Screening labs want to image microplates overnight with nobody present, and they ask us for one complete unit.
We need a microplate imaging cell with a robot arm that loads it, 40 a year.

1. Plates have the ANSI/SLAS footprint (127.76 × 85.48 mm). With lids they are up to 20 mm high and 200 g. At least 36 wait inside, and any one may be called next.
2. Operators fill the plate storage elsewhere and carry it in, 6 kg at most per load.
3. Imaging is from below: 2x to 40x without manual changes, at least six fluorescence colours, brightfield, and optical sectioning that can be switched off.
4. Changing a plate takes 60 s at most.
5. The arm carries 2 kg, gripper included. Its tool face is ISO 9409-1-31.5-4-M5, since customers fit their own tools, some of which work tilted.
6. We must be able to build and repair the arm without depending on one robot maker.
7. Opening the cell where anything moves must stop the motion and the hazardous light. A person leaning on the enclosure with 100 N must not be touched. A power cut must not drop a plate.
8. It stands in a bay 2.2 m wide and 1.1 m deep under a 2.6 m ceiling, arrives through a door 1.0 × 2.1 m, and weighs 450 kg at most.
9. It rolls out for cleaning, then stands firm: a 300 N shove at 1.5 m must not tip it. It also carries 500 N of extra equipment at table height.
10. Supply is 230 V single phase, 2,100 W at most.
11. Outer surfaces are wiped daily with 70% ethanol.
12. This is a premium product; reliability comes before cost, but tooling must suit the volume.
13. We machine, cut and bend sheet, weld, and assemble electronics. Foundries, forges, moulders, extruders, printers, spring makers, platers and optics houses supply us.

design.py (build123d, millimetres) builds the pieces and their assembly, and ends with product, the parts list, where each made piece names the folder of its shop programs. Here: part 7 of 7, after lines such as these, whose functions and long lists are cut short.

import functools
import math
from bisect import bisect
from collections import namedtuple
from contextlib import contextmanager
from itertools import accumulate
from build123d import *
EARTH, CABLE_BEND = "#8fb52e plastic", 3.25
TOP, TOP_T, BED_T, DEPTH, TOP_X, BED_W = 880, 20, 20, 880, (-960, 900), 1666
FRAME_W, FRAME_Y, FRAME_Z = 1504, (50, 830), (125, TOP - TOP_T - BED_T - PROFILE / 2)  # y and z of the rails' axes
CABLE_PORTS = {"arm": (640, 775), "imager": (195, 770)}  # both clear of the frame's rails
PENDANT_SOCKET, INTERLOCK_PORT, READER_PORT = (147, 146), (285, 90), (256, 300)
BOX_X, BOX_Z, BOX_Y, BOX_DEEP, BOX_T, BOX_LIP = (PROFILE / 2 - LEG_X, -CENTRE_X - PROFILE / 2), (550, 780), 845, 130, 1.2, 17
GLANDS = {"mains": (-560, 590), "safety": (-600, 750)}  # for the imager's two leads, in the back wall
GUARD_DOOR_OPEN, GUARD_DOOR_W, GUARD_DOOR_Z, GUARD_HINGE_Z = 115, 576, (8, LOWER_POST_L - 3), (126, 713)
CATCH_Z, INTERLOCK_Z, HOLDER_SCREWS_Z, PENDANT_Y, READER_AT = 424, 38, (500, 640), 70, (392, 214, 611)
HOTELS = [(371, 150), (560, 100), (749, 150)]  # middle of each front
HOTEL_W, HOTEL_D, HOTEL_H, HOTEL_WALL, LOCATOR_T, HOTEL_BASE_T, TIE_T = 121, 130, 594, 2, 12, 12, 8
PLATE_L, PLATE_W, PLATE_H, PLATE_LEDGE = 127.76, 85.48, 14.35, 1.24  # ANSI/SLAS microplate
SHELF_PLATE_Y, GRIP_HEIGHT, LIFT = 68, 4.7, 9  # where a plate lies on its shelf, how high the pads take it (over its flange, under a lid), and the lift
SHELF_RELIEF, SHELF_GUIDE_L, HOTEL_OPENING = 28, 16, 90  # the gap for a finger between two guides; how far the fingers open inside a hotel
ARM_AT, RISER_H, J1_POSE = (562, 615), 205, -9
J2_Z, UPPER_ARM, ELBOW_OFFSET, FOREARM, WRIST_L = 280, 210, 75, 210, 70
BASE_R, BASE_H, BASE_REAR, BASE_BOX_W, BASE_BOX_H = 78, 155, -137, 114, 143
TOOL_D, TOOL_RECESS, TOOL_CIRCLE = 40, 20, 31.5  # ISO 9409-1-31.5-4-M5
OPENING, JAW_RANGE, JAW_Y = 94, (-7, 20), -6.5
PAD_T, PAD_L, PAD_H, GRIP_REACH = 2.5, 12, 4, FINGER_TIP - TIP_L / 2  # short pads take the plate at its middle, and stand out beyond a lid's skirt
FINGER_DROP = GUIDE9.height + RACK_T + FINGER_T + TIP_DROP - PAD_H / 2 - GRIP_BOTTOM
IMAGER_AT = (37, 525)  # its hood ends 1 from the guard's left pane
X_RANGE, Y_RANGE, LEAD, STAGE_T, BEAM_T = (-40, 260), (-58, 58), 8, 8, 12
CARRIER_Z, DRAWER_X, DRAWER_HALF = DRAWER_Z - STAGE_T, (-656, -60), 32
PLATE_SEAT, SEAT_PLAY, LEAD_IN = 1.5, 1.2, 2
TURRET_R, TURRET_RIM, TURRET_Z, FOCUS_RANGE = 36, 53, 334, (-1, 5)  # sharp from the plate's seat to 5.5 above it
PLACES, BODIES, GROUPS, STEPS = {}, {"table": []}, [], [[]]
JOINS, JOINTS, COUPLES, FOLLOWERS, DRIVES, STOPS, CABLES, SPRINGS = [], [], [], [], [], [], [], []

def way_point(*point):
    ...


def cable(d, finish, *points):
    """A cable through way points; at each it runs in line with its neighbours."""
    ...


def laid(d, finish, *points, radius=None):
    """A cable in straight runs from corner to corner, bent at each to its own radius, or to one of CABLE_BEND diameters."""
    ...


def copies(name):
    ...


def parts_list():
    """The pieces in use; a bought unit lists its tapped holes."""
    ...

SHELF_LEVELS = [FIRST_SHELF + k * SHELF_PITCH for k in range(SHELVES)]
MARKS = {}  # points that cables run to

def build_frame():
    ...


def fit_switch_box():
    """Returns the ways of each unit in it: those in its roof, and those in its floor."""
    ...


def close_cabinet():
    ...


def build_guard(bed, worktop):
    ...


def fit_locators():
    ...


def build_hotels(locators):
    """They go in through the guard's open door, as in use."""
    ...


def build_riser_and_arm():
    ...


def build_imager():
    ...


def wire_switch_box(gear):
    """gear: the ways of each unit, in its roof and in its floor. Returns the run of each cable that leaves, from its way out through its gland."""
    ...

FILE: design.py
def wire_cell(runs):
    """runs: the cables as they leave the switch box."""
    under = lambda point, z=TOP - 110: way_point(*point, z)
    through = lambda point: [way_point(*point, TOP + z) for z in (25, 5, -45, -90)]
    shaft = lambda point, high=40: [way_point(*point, TOP + z) for z in (-110, high)]
    controller = lambda x, z=240: [way_point(x, 680, z), way_point(x, 612.5, z)]
    computer = lambda z: [way_point(-520, 660, z), way_point(-520, 615, z)]
    rising = lambda name, x, y: [*runs[name], way_point(x, y, BOX_Z[0] - 55), way_point(x, y, 740)]  # up in front of the box
    x, y = CABLE_PORTS["arm"]
    laid(4, EARTH, *runs["frame"], way_point(-585, FRAME_Y[1], 200), *MARKS["frame earth"][::-1])
    laid(4, EARTH, *runs["floor"], way_point(-420, 770, 200), *MARKS["floor earth"][::-1])
    laid(4, EARTH, *runs["panel"], way_point(-455, 832, 472), *MARKS["panel earth"][::-1])
    laid(4, EARTH, *rising("bed", -470, 695), way_point(-470, 695, 815), way_point(-560, 770, 825), *MARKS["bed earth"][::-1])
    laid(4, EARTH, *runs["riser"], way_point(-400, 795, 455), way_point(x - 60, y - 10, 455), *shaft((x - 10, y - 10), 50), *MARKS["riser earth"][::-1])
    laid(4, EARTH, *MARKS["riser top earth"], way_point(ARM_AT[0] - 40, 790, TOP + 60), way_point(ARM_AT[0] + 20, 800, TOP + 190), *MARKS["base earth"][::-1])
    laid(4, EARTH, *runs["guard"], way_point(-400, 790, 432), way_point(x - 60, y + 25, 440), *shaft((x - 10, y + 10), 30), way_point(x + 25, 815, TOP + 45),
        way_point(800, 845, TOP + 90), *MARKS["guard earth"][::-1])
    laid(8, "black rubber", *runs["drives"], way_point(-170, 700, 400), way_point(180, 690, 300), *controller(250))
    laid(6, "black rubber", *runs["logic"], way_point(-300, 700, 380), way_point(140, 675, 260), *controller(200))
    laid(6, "black rubber", *runs["computer"], way_point(-420, 700, 470), *computer(500))
    laid(4, "black rubber", *runs["controller stop"], way_point(-90, 760, 400), way_point(320, 730, 300), *controller(380))
    laid(5, "#8a8d90 plastic", *runs["controller data"], way_point(-50, 740, 420), way_point(260, 710, 300), *controller(320))
    laid(5, "#8a8d90 plastic", *runs["computer data"], way_point(-180, 735, 350), way_point(-460, 690, 350), *computer(380))
    plug, bend = MARKS["base plug"][0], ARM_AT[1] - BASE_REAR + 105
    laid(14, "black rubber", plug, way_point(plug[1][0], bend, plug[1][2]), way_point(x - 45, bend, TOP + 140), *shaft((x + 6, y), 70)[::-1],
        way_point(600, 750, 400), way_point(560, 700, 240), controller(560)[1])
    lead = [way_point(197, 85, 1100), way_point(172, 130, 980), way_point(PENDANT_SOCKET[0] + 12, PENDANT_SOCKET[1], TOP + 52)]
    cable(9, "#b8b6b0 plastic", *MARKS["pendant"], *lead)
    laid(7, "black rubber", under(PENDANT_SOCKET, TOP - 48), under(PENDANT_SOCKET, TOP - 210), way_point(260, 660, 600), *controller(440))
    laid(6, "black rubber", *rising("pendant", -185, 690), under(PENDANT_SOCKET, TOP - 140), under(PENDANT_SOCKET, TOP - 48))
    x = INTERLOCK_PORT[0]
    laid(5, "black rubber", *rising("interlock", -150, 690), way_point(250, 160, 730), *shaft(INTERLOCK_PORT, INTERLOCK_Z), way_point(x, 31, TOP + INTERLOCK_Z))
    x, y, z = READER_AT
    reader = [way_point(x - 58, y, TOP + z + 36), way_point(x - 85, y + 8, TOP + z + 24), way_point(x - 108, y + 40, TOP + z - 20),
        way_point(270, 290, TOP + z - 120), way_point(*READER_PORT, TOP + 300)]
    cable(6, "black rubber", *reader, *through(READER_PORT))
    for d, finish, name, x in ((5, "#8a8d90 plastic", "reader data", -115), (4, "red plastic", "reader supply", -220)):
        laid(d, finish, *rising(name, x, 690)[:-1], way_point(x, 690, 700), under(READER_PORT, TOP - 170), through(READER_PORT)[-1])
    for lead, z in ((MARKS["camera"], 440), (MARKS["motion"], 320)):
        cable(5, "black rubber", *lead, *MARKS["imager data"], way_point(-100, 660, 680), way_point(-420, 690, z + 40), *computer(z))
    hang = {"mains": [(-975, 800, 930), (-1030, 660, 820), (-960, 880, 640)], "safety": [(-985, 810, 945), (-1045, 670, 850), (-970, 890, 700)]}
    for finish, (name, (x, z)) in zip(("black rubber", "red plastic"), GLANDS.items()):
        slack = [way_point(*p) for p in hang[name]]
        laid(7, finish, *MARKS[f"imager {name}"], *slack, way_point(x - 80, 925, z), way_point(x, 910, z), *runs[name][::-1])


def arm_at(x, y, z):
    """Joint angles that put the tool flange, facing down with the fingers to the front, over x, y with the fingers' middle at z.

    J4 is held at 0 for all plate work, so the wrist passes its straight pose at the low shelves without a roll.
    """
    east, front = x - ARM_AT[0], ARM_AT[1] - y
    out, up = math.hypot(east, front), z + FINGER_DROP + WRIST_L - TOP - RISER_H - J2_Z
    span, link = math.hypot(out, up), math.hypot(FOREARM, ELBOW_OFFSET)
    swing = math.degrees(math.atan2(east, front))
    shoulder = math.degrees(math.atan2(out, up) - math.acos((UPPER_ARM**2 + span**2 - link**2) / (2 * UPPER_ARM * span)))
    elbow = 90 + math.degrees(math.atan2(ELBOW_OFFSET, FOREARM) - math.acos((UPPER_ARM**2 + link**2 - span**2) / (2 * UPPER_ARM * link)))
    return {name: round(angle, 2) for name, angle in dict(J1=swing - J1_POSE, J2=shoulder, J3=elbow, J4=0, J5=-shoulder - elbow, J6=swing).items()}


def show():
    move = lambda seconds, joints, **more: {"move": joints, "seconds": seconds, **more}
    (x, y), shelf = HOTELS[1], TOP + SHELF_LEVELS[-3] + GRIP_HEIGHT
    nest = (IMAGER_AT[0] + X_RANGE[1], IMAGER_AT[1] + GRIP_REACH)
    inside, outside, over, low = y + SHELF_PLATE_Y + GRIP_REACH, y + HOTEL_D + GRIP_REACH + PLATE_L / 2 + 12, TOP + HOTEL_H + 30, TOP + CARRIER_Z + PLATE_SEAT + GRIP_HEIGHT
    reach_in = [outside + (inside - outside) * k / 3 for k in range(4)]
    shut = (PLATE_W - 2 * PLATE_LEDGE - OPENING) / 2 + 0.05
    return [
        move(0.5, {"guard door": -GUARD_DOOR_OPEN}),
        move(0.4, {"J4": 20}),
        move(0.5, {**arm_at(x, outside, over), "hatch": 85}),
        move(0.5, {**arm_at(x, outside, shelf + LIFT), "fingers": (HOTEL_OPENING - OPENING) / 2}),
        *(move(0.15, arm_at(x, reach, shelf + LIFT), steady=True) for reach in reach_in[1:]),
        move(0.15, arm_at(x, inside, shelf)),
        move(0.15, {"fingers": shut}),
        move(0.15, arm_at(x, inside, shelf + LIFT)),
        *(move(0.15, arm_at(x, reach, shelf + LIFT), steady=True) for reach in reach_in[-2::-1]),
        move(0.5, {**arm_at(x, outside + 10, over), "stage x": 0.3 * X_RANGE[1]}),
        move(0.4, {**arm_at(x - 150, outside + 40, over), "stage x": 0.55 * X_RANGE[1]}, steady=True),
        move(0.75, {**arm_at(nest[0] + 30, nest[1], over - 60), "stage x": X_RANGE[1]}, steady=True),
        move(0.5, arm_at(*nest, low + 25)),
        move(0.2, arm_at(*nest, low)),
        move(0.2, {"fingers": 0}),
        move(0.2, arm_at(*nest, low + 25)),
        move(1.7, {**arm_at(nest[0] + 60, nest[1], over - 60), "stage x": 0, "focus": FOCUS_RANGE[0], "turret": 90}),
        move(0.8, {"hatch": 0, "stage x": -36, "stage y": 50, "focus": 0, "excitation wheel": 90, "emission wheel": 90, "pinhole disk": 1440}),
    ]


def order():
    """Groups first; a profile that needs no slot nuts comes in by itself."""
    single = {"@" + g["group"]: g["steps"][0]["put"] for g in GROUPS if len(g["steps"]) == 1}
    for steps in [STEPS[0], *(g["steps"] for g in GROUPS)]:
        for one in steps:
            one["put"] = single.get(one["put"][0], one["put"])
    return [g for g in GROUPS if len(g["steps"]) > 1] + STEPS[0]


if __name__ == "__main__":
    bed_plate, worktop = build_frame()
    locators = fit_locators()
    build_riser_and_arm()
    build_guard(bed_plate, worktop)
    build_hotels(locators)
    switchgear = fit_switch_box()
    close_cabinet()
    build_imager()
    wire_cell(wire_switch_box(switchgear))
    assembly = Compound(children=[
        *copies("Long rail"),  # Long rail
        *copies("Cross rail"),  # Cross rail
        *copies("Upright"),  # Upright
        *copies("Floor panel"),  # Floor panel
        *copies("Button screw M5x12"),  # Button screw M5x12
        *copies("Earth terminal"),  # Earth terminal
        *copies("Nut M5"),  # Nut M5
        *copies("Slot nut M5"),  # Slot nut M5
        *copies("Button screw M5x14"),  # Button screw M5x14
        *copies("Cap screw M8x45"),  # Cap screw M8x45
        *copies("Slot nut M8"),  # Slot nut M8
        *copies("Castor plate"),  # Castor plate
        *copies("Cap screw M8x16"),  # Cap screw M8x16
        *copies("Castor"),  # Castor
        *copies("Foot plate"),  # Foot plate
        *copies("Cap screw M8x25"),  # Cap screw M8x25
        *copies("Levelling foot"),  # Levelling foot
        *copies("Nut M16"),  # Nut M16
        *copies("Earthing plate"),  # Earthing plate
        *copies("Arm controller"),  # Arm controller
        *copies("Computer"),  # Computer
        *copies("Bed plate"),  # Bed plate
        *copies("Button screw M5x10"),  # Button screw M5x10
        *copies("Worktop"),  # Worktop
        *copies("Slot nut M6"),  # Slot nut M6
        *copies("Countersunk screw M6x50"),  # Countersunk screw M6x50
        *copies("Countersunk screw M6x35"),  # Countersunk screw M6x35
        *copies("Grommet 50x40"),  # Grommet 50x40
        *copies("Grommet 12x40"),  # Grommet 12x40
        *copies("Pendant plug"),  # Pendant plug
        *copies("Nut M22"),  # Nut M22
        *copies("Hotel locator"),  # Hotel locator
        *copies("Dowel 8x18"),  # Dowel 8x18
        *copies("Dowel 6x18"),  # Dowel 6x18
        *copies("Cap screw M6x45"),  # Cap screw M6x45
        *copies("Riser foot"),  # Riser foot
        *copies("Riser column"),  # Riser column
        *copies("Riser head"),  # Riser head
        *copies("Dowel 6x16"),  # Dowel 6x16
        *copies("Cap screw M8x50"),  # Cap screw M8x50
        *copies("Arm base"),  # Arm base
        *copies("Dowel 6x14"),  # Dowel 6x14
        *copies("Size 17 reducer housing"),  # Size 17 reducer housing
        *copies("Size 17 flexspline"),  # Size 17 flexspline
        *copies("Size 17 wave generator"),  # Size 17 wave generator
        *copies("Pulley 36T bore 25"),  # Pulley 36T bore 25
        *copies("Set screw M3x3"),  # Set screw M3x3
        *copies("Cap screw M4x14"),  # Cap screw M4x14
        *copies("Servo 80 W stator"),  # Servo 80 W stator
        *copies("Servo 80 W rotor"),  # Servo 80 W rotor
        *copies("Servo 80 W brake"),  # Servo 80 W brake
        *copies("Servo 80 W encoder"),  # Servo 80 W encoder
        *copies("Large motor plate"),  # Large motor plate
        *copies("Button screw M4x8"),  # Button screw M4x8
        *copies("Pulley 30T bore 8"),  # Pulley 30T bore 8
        *copies("Set screw M3x4"),  # Set screw M3x4
        *copies("Button screw M4x10"),  # Button screw M4x10
        *copies("Belt 243"),  # Belt 243
        *copies("Connector plate"),  # Connector plate
        *copies("Base connector"),  # Base connector
        *copies("Button screw M3x6"),  # Button screw M3x6
        *copies("Battery clip"),  # Battery clip
        *copies("Button screw M3x8"),  # Button screw M3x8
        *copies("Encoder battery"),  # Encoder battery
        *copies("Hex spacer M3x12"),  # Hex spacer M3x12
        *copies("Backup board"),  # Backup board
        *copies("Cap screw M3x5"),  # Cap screw M3x5
        *copies("Shoulder"),  # Shoulder
        *copies("J1 guide tube"),  # J1 guide tube
        *copies("Blanking plug"),  # Blanking plug
        *copies("Upper arm"),  # Upper arm
        *copies("Pulley 48T bore 25"),  # Pulley 48T bore 25
        *copies("Bearing 6807 inner ring"),  # Bearing 6807 inner ring
        *copies("Bearing 6807 outer ring"),  # Bearing 6807 outer ring
        *copies("Arm bearing sleeve"),  # Arm bearing sleeve
        *copies("Cap screw M3x10"),  # Cap screw M3x10
        *copies("Grommet 28x23"),  # Grommet 28x23
        *copies("Elbow"),  # Elbow
        *copies("Size 14 reducer housing"),  # Size 14 reducer housing
        *copies("Size 14 flexspline"),  # Size 14 flexspline
        *copies("Size 14 wave generator"),  # Size 14 wave generator
        *copies("Pulley 36T bore 20"),  # Pulley 36T bore 20
        *copies("Cap screw M3x14"),  # Cap screw M3x14
        *copies("Pulley 27T bore 8"),  # Pulley 27T bore 8
        *copies("Belt 297"),  # Belt 297
        *copies("Servo 50 W stator"),  # Servo 50 W stator
        *copies("Servo 50 W rotor"),  # Servo 50 W rotor
        *copies("Servo 50 W brake"),  # Servo 50 W brake
        *copies("Servo 50 W encoder"),  # Servo 50 W encoder
        *copies("Upper arm cover"),  # Upper arm cover
        *copies("Cap screw M3x12"),  # Cap screw M3x12
        *copies("Dowel 4x12"),  # Dowel 4x12
        *copies("J4 reducer housing"),  # J4 reducer housing
        *copies("J4 flexspline"),  # J4 flexspline
        *copies("J4 wave generator"),  # J4 wave generator
        *copies("Pulley 44T bore 18"),  # Pulley 44T bore 18
        *copies("Washer M3"),  # Washer M3
        *copies("Servo 30 W stator"),  # Servo 30 W stator
        *copies("Servo 30 W rotor"),  # Servo 30 W rotor
        *copies("Servo 30 W brake"),  # Servo 30 W brake
        *copies("Servo 30 W encoder"),  # Servo 30 W encoder
        *copies("J4 motor mount"),  # J4 motor mount
        *copies("Pulley 44T bore 5"),  # Pulley 44T bore 5
        *copies("Button screw M3x10"),  # Button screw M3x10
        *copies("Belt 154"),  # Belt 154
        *copies("Harness coupler"),  # Harness coupler
        *copies("Harness plug"),  # Harness plug
        *copies("Elbow cover"),  # Elbow cover
        *copies("Forearm"),  # Forearm
        *copies("J4 guide tube"),  # J4 guide tube
        *copies("User plug"),  # User plug
        *copies("Wrist"),  # Wrist
        *copies("J5 reducer housing"),  # J5 reducer housing
        *copies("J5 flexspline"),  # J5 flexspline
        *copies("J5 wave generator"),  # J5 wave generator
        *copies("Bearing 6805 inner ring"),  # Bearing 6805 inner ring
        *copies("Bearing 6805 outer ring"),  # Bearing 6805 outer ring
        *copies("Wrist bearing sleeve"),  # Wrist bearing sleeve
        *copies("Grommet 18x18"),  # Grommet 18x18
        *copies("Small motor plate"),  # Small motor plate
        *copies("Belt 258"),  # Belt 258
        *copies("Forearm cover"),  # Forearm cover
        *copies("J6 reducer housing"),  # J6 reducer housing
        *copies("J6 flexspline"),  # J6 flexspline
        *copies("J6 wave generator"),  # J6 wave generator
        *copies("Servo 20 W stator"),  # Servo 20 W stator
        *copies("Servo 20 W rotor"),  # Servo 20 W rotor
        *copies("Servo 20 W brake"),  # Servo 20 W brake
        *copies("Servo 20 W encoder"),  # Servo 20 W encoder
        *copies("Cap screw M3x6"),  # Cap screw M3x6
        *copies("Wrist cap"),  # Wrist cap
        *copies("Cap screw M3x20"),  # Cap screw M3x20
        *copies("Tool flange"),  # Tool flange
        *copies("Gripper adapter"),  # Gripper adapter
        *copies("Dowel 5x30"),  # Dowel 5x30
        *copies("Gripper plate"),  # Gripper plate
        *copies("Cap screw M5x30"),  # Cap screw M5x30
        *copies("Gripper body"),  # Gripper body
        *copies("Dowel 3x10"),  # Dowel 3x10
        *copies("Grommet 9x11"),  # Grommet 9x11
        *copies("Hex spacer M3x10"),  # Hex spacer M3x10
        *copies("Gripper board"),  # Gripper board
        *copies("Gear motor"),  # Gear motor
        *copies("Gear motor shaft"),  # Gear motor shaft
        *copies("Cap screw M2.5x8"),  # Cap screw M2.5x8
        *copies("Gripper pinion"),  # Gripper pinion
        *copies("Rail 9x76"),  # Rail 9x76
        *copies("Carriage 9x76"),  # Carriage 9x76
        *copies("Cap screw M3x8"),  # Cap screw M3x8
        *copies("Jaw rack"),  # Jaw rack
        *copies("Countersunk screw M3x8"),  # Countersunk screw M3x8
        *copies("Cap screw M3x50"),  # Cap screw M3x50
        *copies("Left finger"),  # Left finger
        *copies("Finger pad"),  # Finger pad
        *copies("Cap screw M3x18"),  # Cap screw M3x18
        *copies("Right finger"),  # Right finger
        *copies("Lower post"),  # Lower post
        *copies("Hinge post"),  # Hinge post
        *copies("Cap screw M8x60"),  # Cap screw M8x60
        *copies("Washer M8"),  # Washer M8
        *copies("Cap screw M8x40"),  # Cap screw M8x40
        *copies("Guard rail"),  # Guard rail
        *copies("Upper post"),  # Upper post
        *copies("Angle bracket"),  # Angle bracket
        *copies("Cap screw M6x16"),  # Cap screw M6x16
        *copies("Guard side rail"),  # Guard side rail
        *copies("Pane block"),  # Pane block
        *copies("Cap screw M5x20"),  # Cap screw M5x20
        *copies("Front pane"),  # Front pane
        *copies("Cover washer"),  # Cover washer
        *copies("Button screw M5x16"),  # Button screw M5x16
        *copies("Reader bracket"),  # Reader bracket
        *copies("Barcode reader"),  # Barcode reader
        *copies("Reader plug"),  # Reader plug
        *copies("Door catch"),  # Door catch
        *copies("Door interlock"),  # Door interlock
        *copies("Left lower pane"),  # Left lower pane
        *copies("Button screw M5x20"),  # Button screw M5x20
        *copies("Side upper pane"),  # Side upper pane
        *copies("Right lower pane"),  # Right lower pane
        *copies("Rear lower pane"),  # Rear lower pane
        *copies("Rear upper pane"),  # Rear upper pane
        *copies("Roof pane"),  # Roof pane
        *copies("Pendant holder"),  # Pendant holder
        *copies("Pendant"),  # Pendant
        *copies("Stop button"),  # Stop button
        *copies("Stop key"),  # Stop key
        *copies("Spare key"),  # Spare key
        *copies("Reset button"),  # Reset button
        *copies("Guard door"),  # Guard door
        *copies("Door handle"),  # Door handle
        *copies("Interlock actuator"),  # Interlock actuator
        *copies("Door stile"),  # Door stile
        *copies("Button screw M4x12"),  # Button screw M4x12
        *copies("Catch plate"),  # Catch plate
        *copies("Guard hinge fixed leaf"),  # Guard hinge fixed leaf
        *copies("Guard hinge moving leaf"),  # Guard hinge moving leaf
        *copies("Countersunk screw M5x18"),  # Countersunk screw M5x18
        *copies("Countersunk screw M5x16"),  # Countersunk screw M5x16
        *copies("Hotel left wall"),  # Hotel left wall
        *copies("Hotel base"),  # Hotel base
        *copies("Hotel tie"),  # Hotel tie
        *copies("Shelf"),  # Shelf
        *copies("Hotel right wall"),  # Hotel right wall
        *copies("Switch box"),  # Switch box
        *copies("Clinch nut M4"),  # Clinch nut M4
        *copies("Cable gland"),  # Cable gland
        *copies("Top-hat rail"),  # Top-hat rail
        *copies("Nut M4"),  # Nut M4
        *copies("Cell inlet"),  # Cell inlet
        *copies("Main switch"),  # Main switch
        *copies("Main switch handle"),  # Main switch handle
        *copies("Breaker frame"),  # Breaker frame
        *copies("Breaker"),  # Breaker
        *copies("Earth bar"),  # Earth bar
        *copies("Mains terminals"),  # Mains terminals
        *copies("Contactor"),  # Contactor
        *copies("Drive terminals"),  # Drive terminals
        *copies("Cell supply"),  # Cell supply
        *copies("Safety relay"),  # Safety relay
        *copies("Network switch"),  # Network switch
        *copies("Switch box lid"),  # Switch box lid
        *copies("Centre cover"),  # Centre cover
        *copies("Side door"),  # Side door
        *copies("Door hinge blade"),  # Door hinge blade
        *copies("Door hinge leaf"),  # Door hinge leaf
        *copies("Button screw M4x6"),  # Button screw M4x6
        *copies("Lock body"),  # Lock body
        *copies("Lock cam"),  # Lock cam
        *copies("Front door"),  # Front door
        *copies("Cabinet rear panel"),  # Cabinet rear panel
        *copies("Plinth floor"),  # Plinth floor
        *copies("Plinth wall"),  # Plinth wall
        *copies("Optical base"),  # Optical base
        *copies("Disk slide"),  # Disk slide
        *copies("Disk slide table"),  # Disk slide table
        *copies("Disk bracket"),  # Disk bracket
        *copies("Spindle motor"),  # Spindle motor
        *copies("Spindle hub"),  # Spindle hub
        *copies("Cap screw M2.5x6"),  # Cap screw M2.5x6
        *copies("Pinhole disk"),  # Pinhole disk
        *copies("Pedestal"),  # Pedestal
        *copies("Fold mirror"),  # Fold mirror
        *copies("Fold mirror glass"),  # Fold mirror glass
        *copies("Focus splitter"),  # Focus splitter
        *copies("Focus splitter glass"),  # Focus splitter glass
        *copies("Main splitter"),  # Main splitter
        *copies("Main splitter glass"),  # Main splitter glass
        *copies("Autofocus head"),  # Autofocus head
        *copies("Cap screw M6x80"),  # Cap screw M6x80
        *copies("Tube lens mount"),  # Tube lens mount
        *copies("Lens tube f200"),  # Lens tube f200
        *copies("Lens f200"),  # Lens f200
        *copies("Set screw M5x8"),  # Set screw M5x8
        *copies("Lens mount"),  # Lens mount
        *copies("Lens tube f60"),  # Lens tube f60
        *copies("Lens f60"),  # Lens f60
        *copies("Lock ring"),  # Lock ring
        *copies("Wheel stand"),  # Wheel stand
        *copies("Stepper case"),  # Stepper case
        *copies("Stepper rotor"),  # Stepper rotor
        *copies("Collimator"),  # Collimator
        *copies("Filter wheel"),  # Filter wheel
        *copies("Filter"),  # Filter
        *copies("Set screw M3x6"),  # Set screw M3x6
        *copies("Camera"),  # Camera
        *copies("Lamp module"),  # Lamp module
        *copies("Cap screw M5x12"),  # Cap screw M5x12
        *copies("Imager supply"),  # Imager supply
        *copies("Lamp interlock"),  # Lamp interlock
        *copies("Lamp cover"),  # Lamp cover
        *copies("Cap screw M3x25"),  # Cap screw M3x25
        *copies("Motion board"),  # Motion board
        *copies("Deck post"),  # Deck post
        *copies("Focus column"),  # Focus column
        *copies("Cap screw M8x35"),  # Cap screw M8x35
        *copies("Focus stage"),  # Focus stage
        *copies("Focus slide"),  # Focus slide
        *copies("Cap screw M4x20"),  # Cap screw M4x20
        *copies("Turret shelf"),  # Turret shelf
        *copies("Bearing 3802 inner ring"),  # Bearing 3802 inner ring
        *copies("Bearing 3802 outer ring"),  # Bearing 3802 outer ring
        *copies("Objective turret"),  # Objective turret
        *copies("Plunger body"),  # Plunger body
        *copies("Plunger ball"),  # Plunger ball
        *copies("Cap screw M4x18"),  # Cap screw M4x18
        *copies("Objective 2x"),  # Objective 2x
        *copies("Objective 10x"),  # Objective 10x
        *copies("Objective 20x"),  # Objective 20x
        *copies("Objective 40x"),  # Objective 40x
        *copies("Cap screw M6x30"),  # Cap screw M6x30
        *copies("Stage deck"),  # Stage deck
        *copies("Rail 12x300"),  # Rail 12x300
        *copies("Carriage 12x300"),  # Carriage 12x300
        *copies("Cap screw M4x6"),  # Cap screw M4x6
        *copies("Home sensor"),  # Home sensor
        *copies("Carrier beam"),  # Carrier beam
        *copies("Rail 12x550"),  # Rail 12x550
        *copies("Carriage 12x550"),  # Carriage 12x550
        *copies("Plate carrier"),  # Plate carrier
        *copies("Dowel 4x16"),  # Dowel 4x16
        *copies("Microplate"),  # Microplate
        *copies("Pusher spring"),  # Pusher spring
        *copies("Pusher lever"),  # Pusher lever
        *copies("Pivot screw"),  # Pivot screw
        *copies("Stage saddle"),  # Stage saddle
        *copies("X stepper case"),  # X stepper case
        *copies("X stepper rotor"),  # X stepper rotor
        *copies("X stepper nut"),  # X stepper nut
        *copies("Screw bracket"),  # Screw bracket
        *copies("Nut block"),  # Nut block
        *copies("Cap screw M4x10"),  # Cap screw M4x10
        *copies("Cap screw M4x30"),  # Cap screw M4x30
        *copies("End bearing housing"),  # End bearing housing
        *copies("End bearing ring"),  # End bearing ring
        *copies("Y stepper case"),  # Y stepper case
        *copies("Y stepper rotor"),  # Y stepper rotor
        *copies("Y stepper nut"),  # Y stepper nut
        *copies("Y motor plate"),  # Y motor plate
        *copies("Lamp arm"),  # Lamp arm
        *copies("Brightfield lamp"),  # Brightfield lamp
        *copies("Cap screw M4x12"),  # Cap screw M4x12
        *copies("Damper"),  # Damper
        *copies("Imager foot"),  # Imager foot
        *copies("Imager shell"),  # Imager shell
        *copies("Flap frame"),  # Flap frame
        *copies("Flap magnet"),  # Flap magnet
        *copies("Lid sensor"),  # Lid sensor
        *copies("Countersunk screw M3x10"),  # Countersunk screw M3x10
        *copies("Lid catch"),  # Lid catch
        *copies("Ledge wall"),  # Ledge wall
        *copies("Ledge floor"),  # Ledge floor
        *copies("Ledge top"),  # Ledge top
        *copies("Insert M4"),  # Insert M4
        *copies("Imager rear panel"),  # Imager rear panel
        *copies("Rear seal"),  # Rear seal
        *copies("Mains switch"),  # Mains switch
        *copies("Mains junction"),  # Mains junction
        *copies("Light trap"),  # Light trap
        *copies("Fan"),  # Fan
        *copies("Button screw M4x25"),  # Button screw M4x25
        *copies("Mains inlet"),  # Mains inlet
        *copies("Mains plug"),  # Mains plug
        *copies("Panel grommet"),  # Panel grommet
        *copies("Lid stop"),  # Lid stop
        *copies("Hinge plate"),  # Hinge plate
        *copies("Lid seal"),  # Lid seal
        *copies("Lid hinge fixed leaf"),  # Lid hinge fixed leaf
        *copies("Lid hinge moving leaf"),  # Lid hinge moving leaf
        *copies("Countersunk screw M5x20"),  # Countersunk screw M5x20
        *copies("Imager lid"),  # Imager lid
        *copies("Lid grip"),  # Lid grip
        *copies("Brush seal"),  # Brush seal
        *copies("Status lights"),  # Status lights
        *copies("Cable clip"),  # Cable clip
        *copies("Lid hinge plate"),  # Lid hinge plate
        *copies("Lid magnet"),  # Lid magnet
        *copies("Service flap"),  # Service flap
        *copies("Transfer hood"),  # Transfer hood
        *copies("Nut M3"),  # Nut M3
        *copies("Grommet 7x2"),  # Grommet 7x2
        *copies("Hex spacer M3x20"),  # Hex spacer M3x20
        *copies("Hatch"),  # Hatch
        *copies("Dowel 4x20"),  # Dowel 4x20
        *copies("Hatch frame"),  # Hatch frame
        *copies("Hatch seal"),  # Hatch seal
        *copies("Imager stop"),  # Imager stop
        *copies("Cap screw M6x35"),  # Cap screw M6x35
    ])
    product = {
        "name": "Microplate imaging cell with loading arm",
        "yearly": 40,
        "pieces": parts_list(),
        "bodies": BODIES,
        "joins": JOINS,
        "joints": JOINTS,
        "stops": STOPS,
        "couples": COUPLES,
        "followers": FOLLOWERS,
        "springs": SPRINGS,
        "drives": DRIVES,
        "tools": [{"on": "Tool flange-1", "at": MARKS["flange"], "payload_kg": 2}],
        # Mains 230 V 16 A, all in the switch box: inlet, lockable main switch, breaker C16, and the L, N and PE terminals. These feed the arm
        #   controller's logic and pendant, the computer (400 W), the imager and the cell supply, and through contactors 1 and 2 in series and the
        #   drive terminals that controller's drive feed (1 kVA).
        # Cell 24 V 5 A: safety relay, contactor coils, network switch and barcode reader. The stop button, the door interlock and the lid's and the
        #   flap's sensors lie in series in the relay's two channels. Two of its contacts drop the contactors, which cuts the arm's drives and lets
        #   the six brakes close. The third, by the red lead, opens the imager's drive rail. The fourth, by the stop lead
        #   to the controller, cuts the gripper motor's 24 V. The pendant's blue button resets the relay. With the
        #   teach switch turned, the pendant's enabling switch stands in for the door interlock, and the controller keeps to 250 mm/s.
        # Arm: the controller's six amplifiers (200 V, 3.5 A peak) and 24 V brake outputs reach the base connector by the 14 mm cable. One trunk
        #   runs through J1's guide tube and the sleeves to the elbow, with a branch of motor, earth, brake and encoder cores to each of the first
        #   four servos. The leads of J5 and J6 (1.1 A peak) and the user's are plugged to the coupler in the elbow. A 3.6 V battery keeps the
        #   encoders' count, and the backup board's 0.47 F holds it for half an hour while the battery is changed.
        # Gripper 24 V 1 A: controller, trunk, coupler, user plug and tool lead to the gripper board, whose bridge drives the gear motor and reads
        #   its encoder. The motor's 24 V has a core of its own, so the board keeps its count through a stop.
        # Imager 230 V: its own inlet, mains switch and junction feed a 24 V 10 A supply and, through the two-pole interlock under the screwed lamp
        #   cover, the lamp (300 W). On the motion board, the drive rail (24 V 5 A) feeds a driver for each of the five steppers (1.2 A), the bridges
        #   of disk slide and hatch, the spindle, the focus stage, the autofocus laser, the brightfield lamp and the xenon lamp's shutter, which a
        #   spring shuts. Fans, status lights and the 5 V rail stay on; 5 V feeds the two home sensors, the hatch's sensor and the encoders of hatch,
        #   turret and wheels. Stage x goes beyond the wells only while the hatch's sensor sees it open. Camera and board go to the computer.
        # Earth: from the inlet to the earth bar, and from there one wire each to box, lid, both terminal blocks, rear and floor panels, frame,
        #   bed plate, guard and riser; a second point on the riser goes on to the arm's base. The imager has two studs on its rear panel and one in
        #   its plinth. Every mains cable, and the arm's, carries its own earth core.
        "cables": CABLES,
        "order": order(),
        "show": show(),
        "carries": [{"on": ["Worktop-1"], "newtons": 500}],
        "spec": {
            "grams": 359000,
            "volts": 230,
            "watts": 2100,
            "mates": [["Tool flange-1", f"PCD {TOOL_CIRCLE}"]],
        },
    }
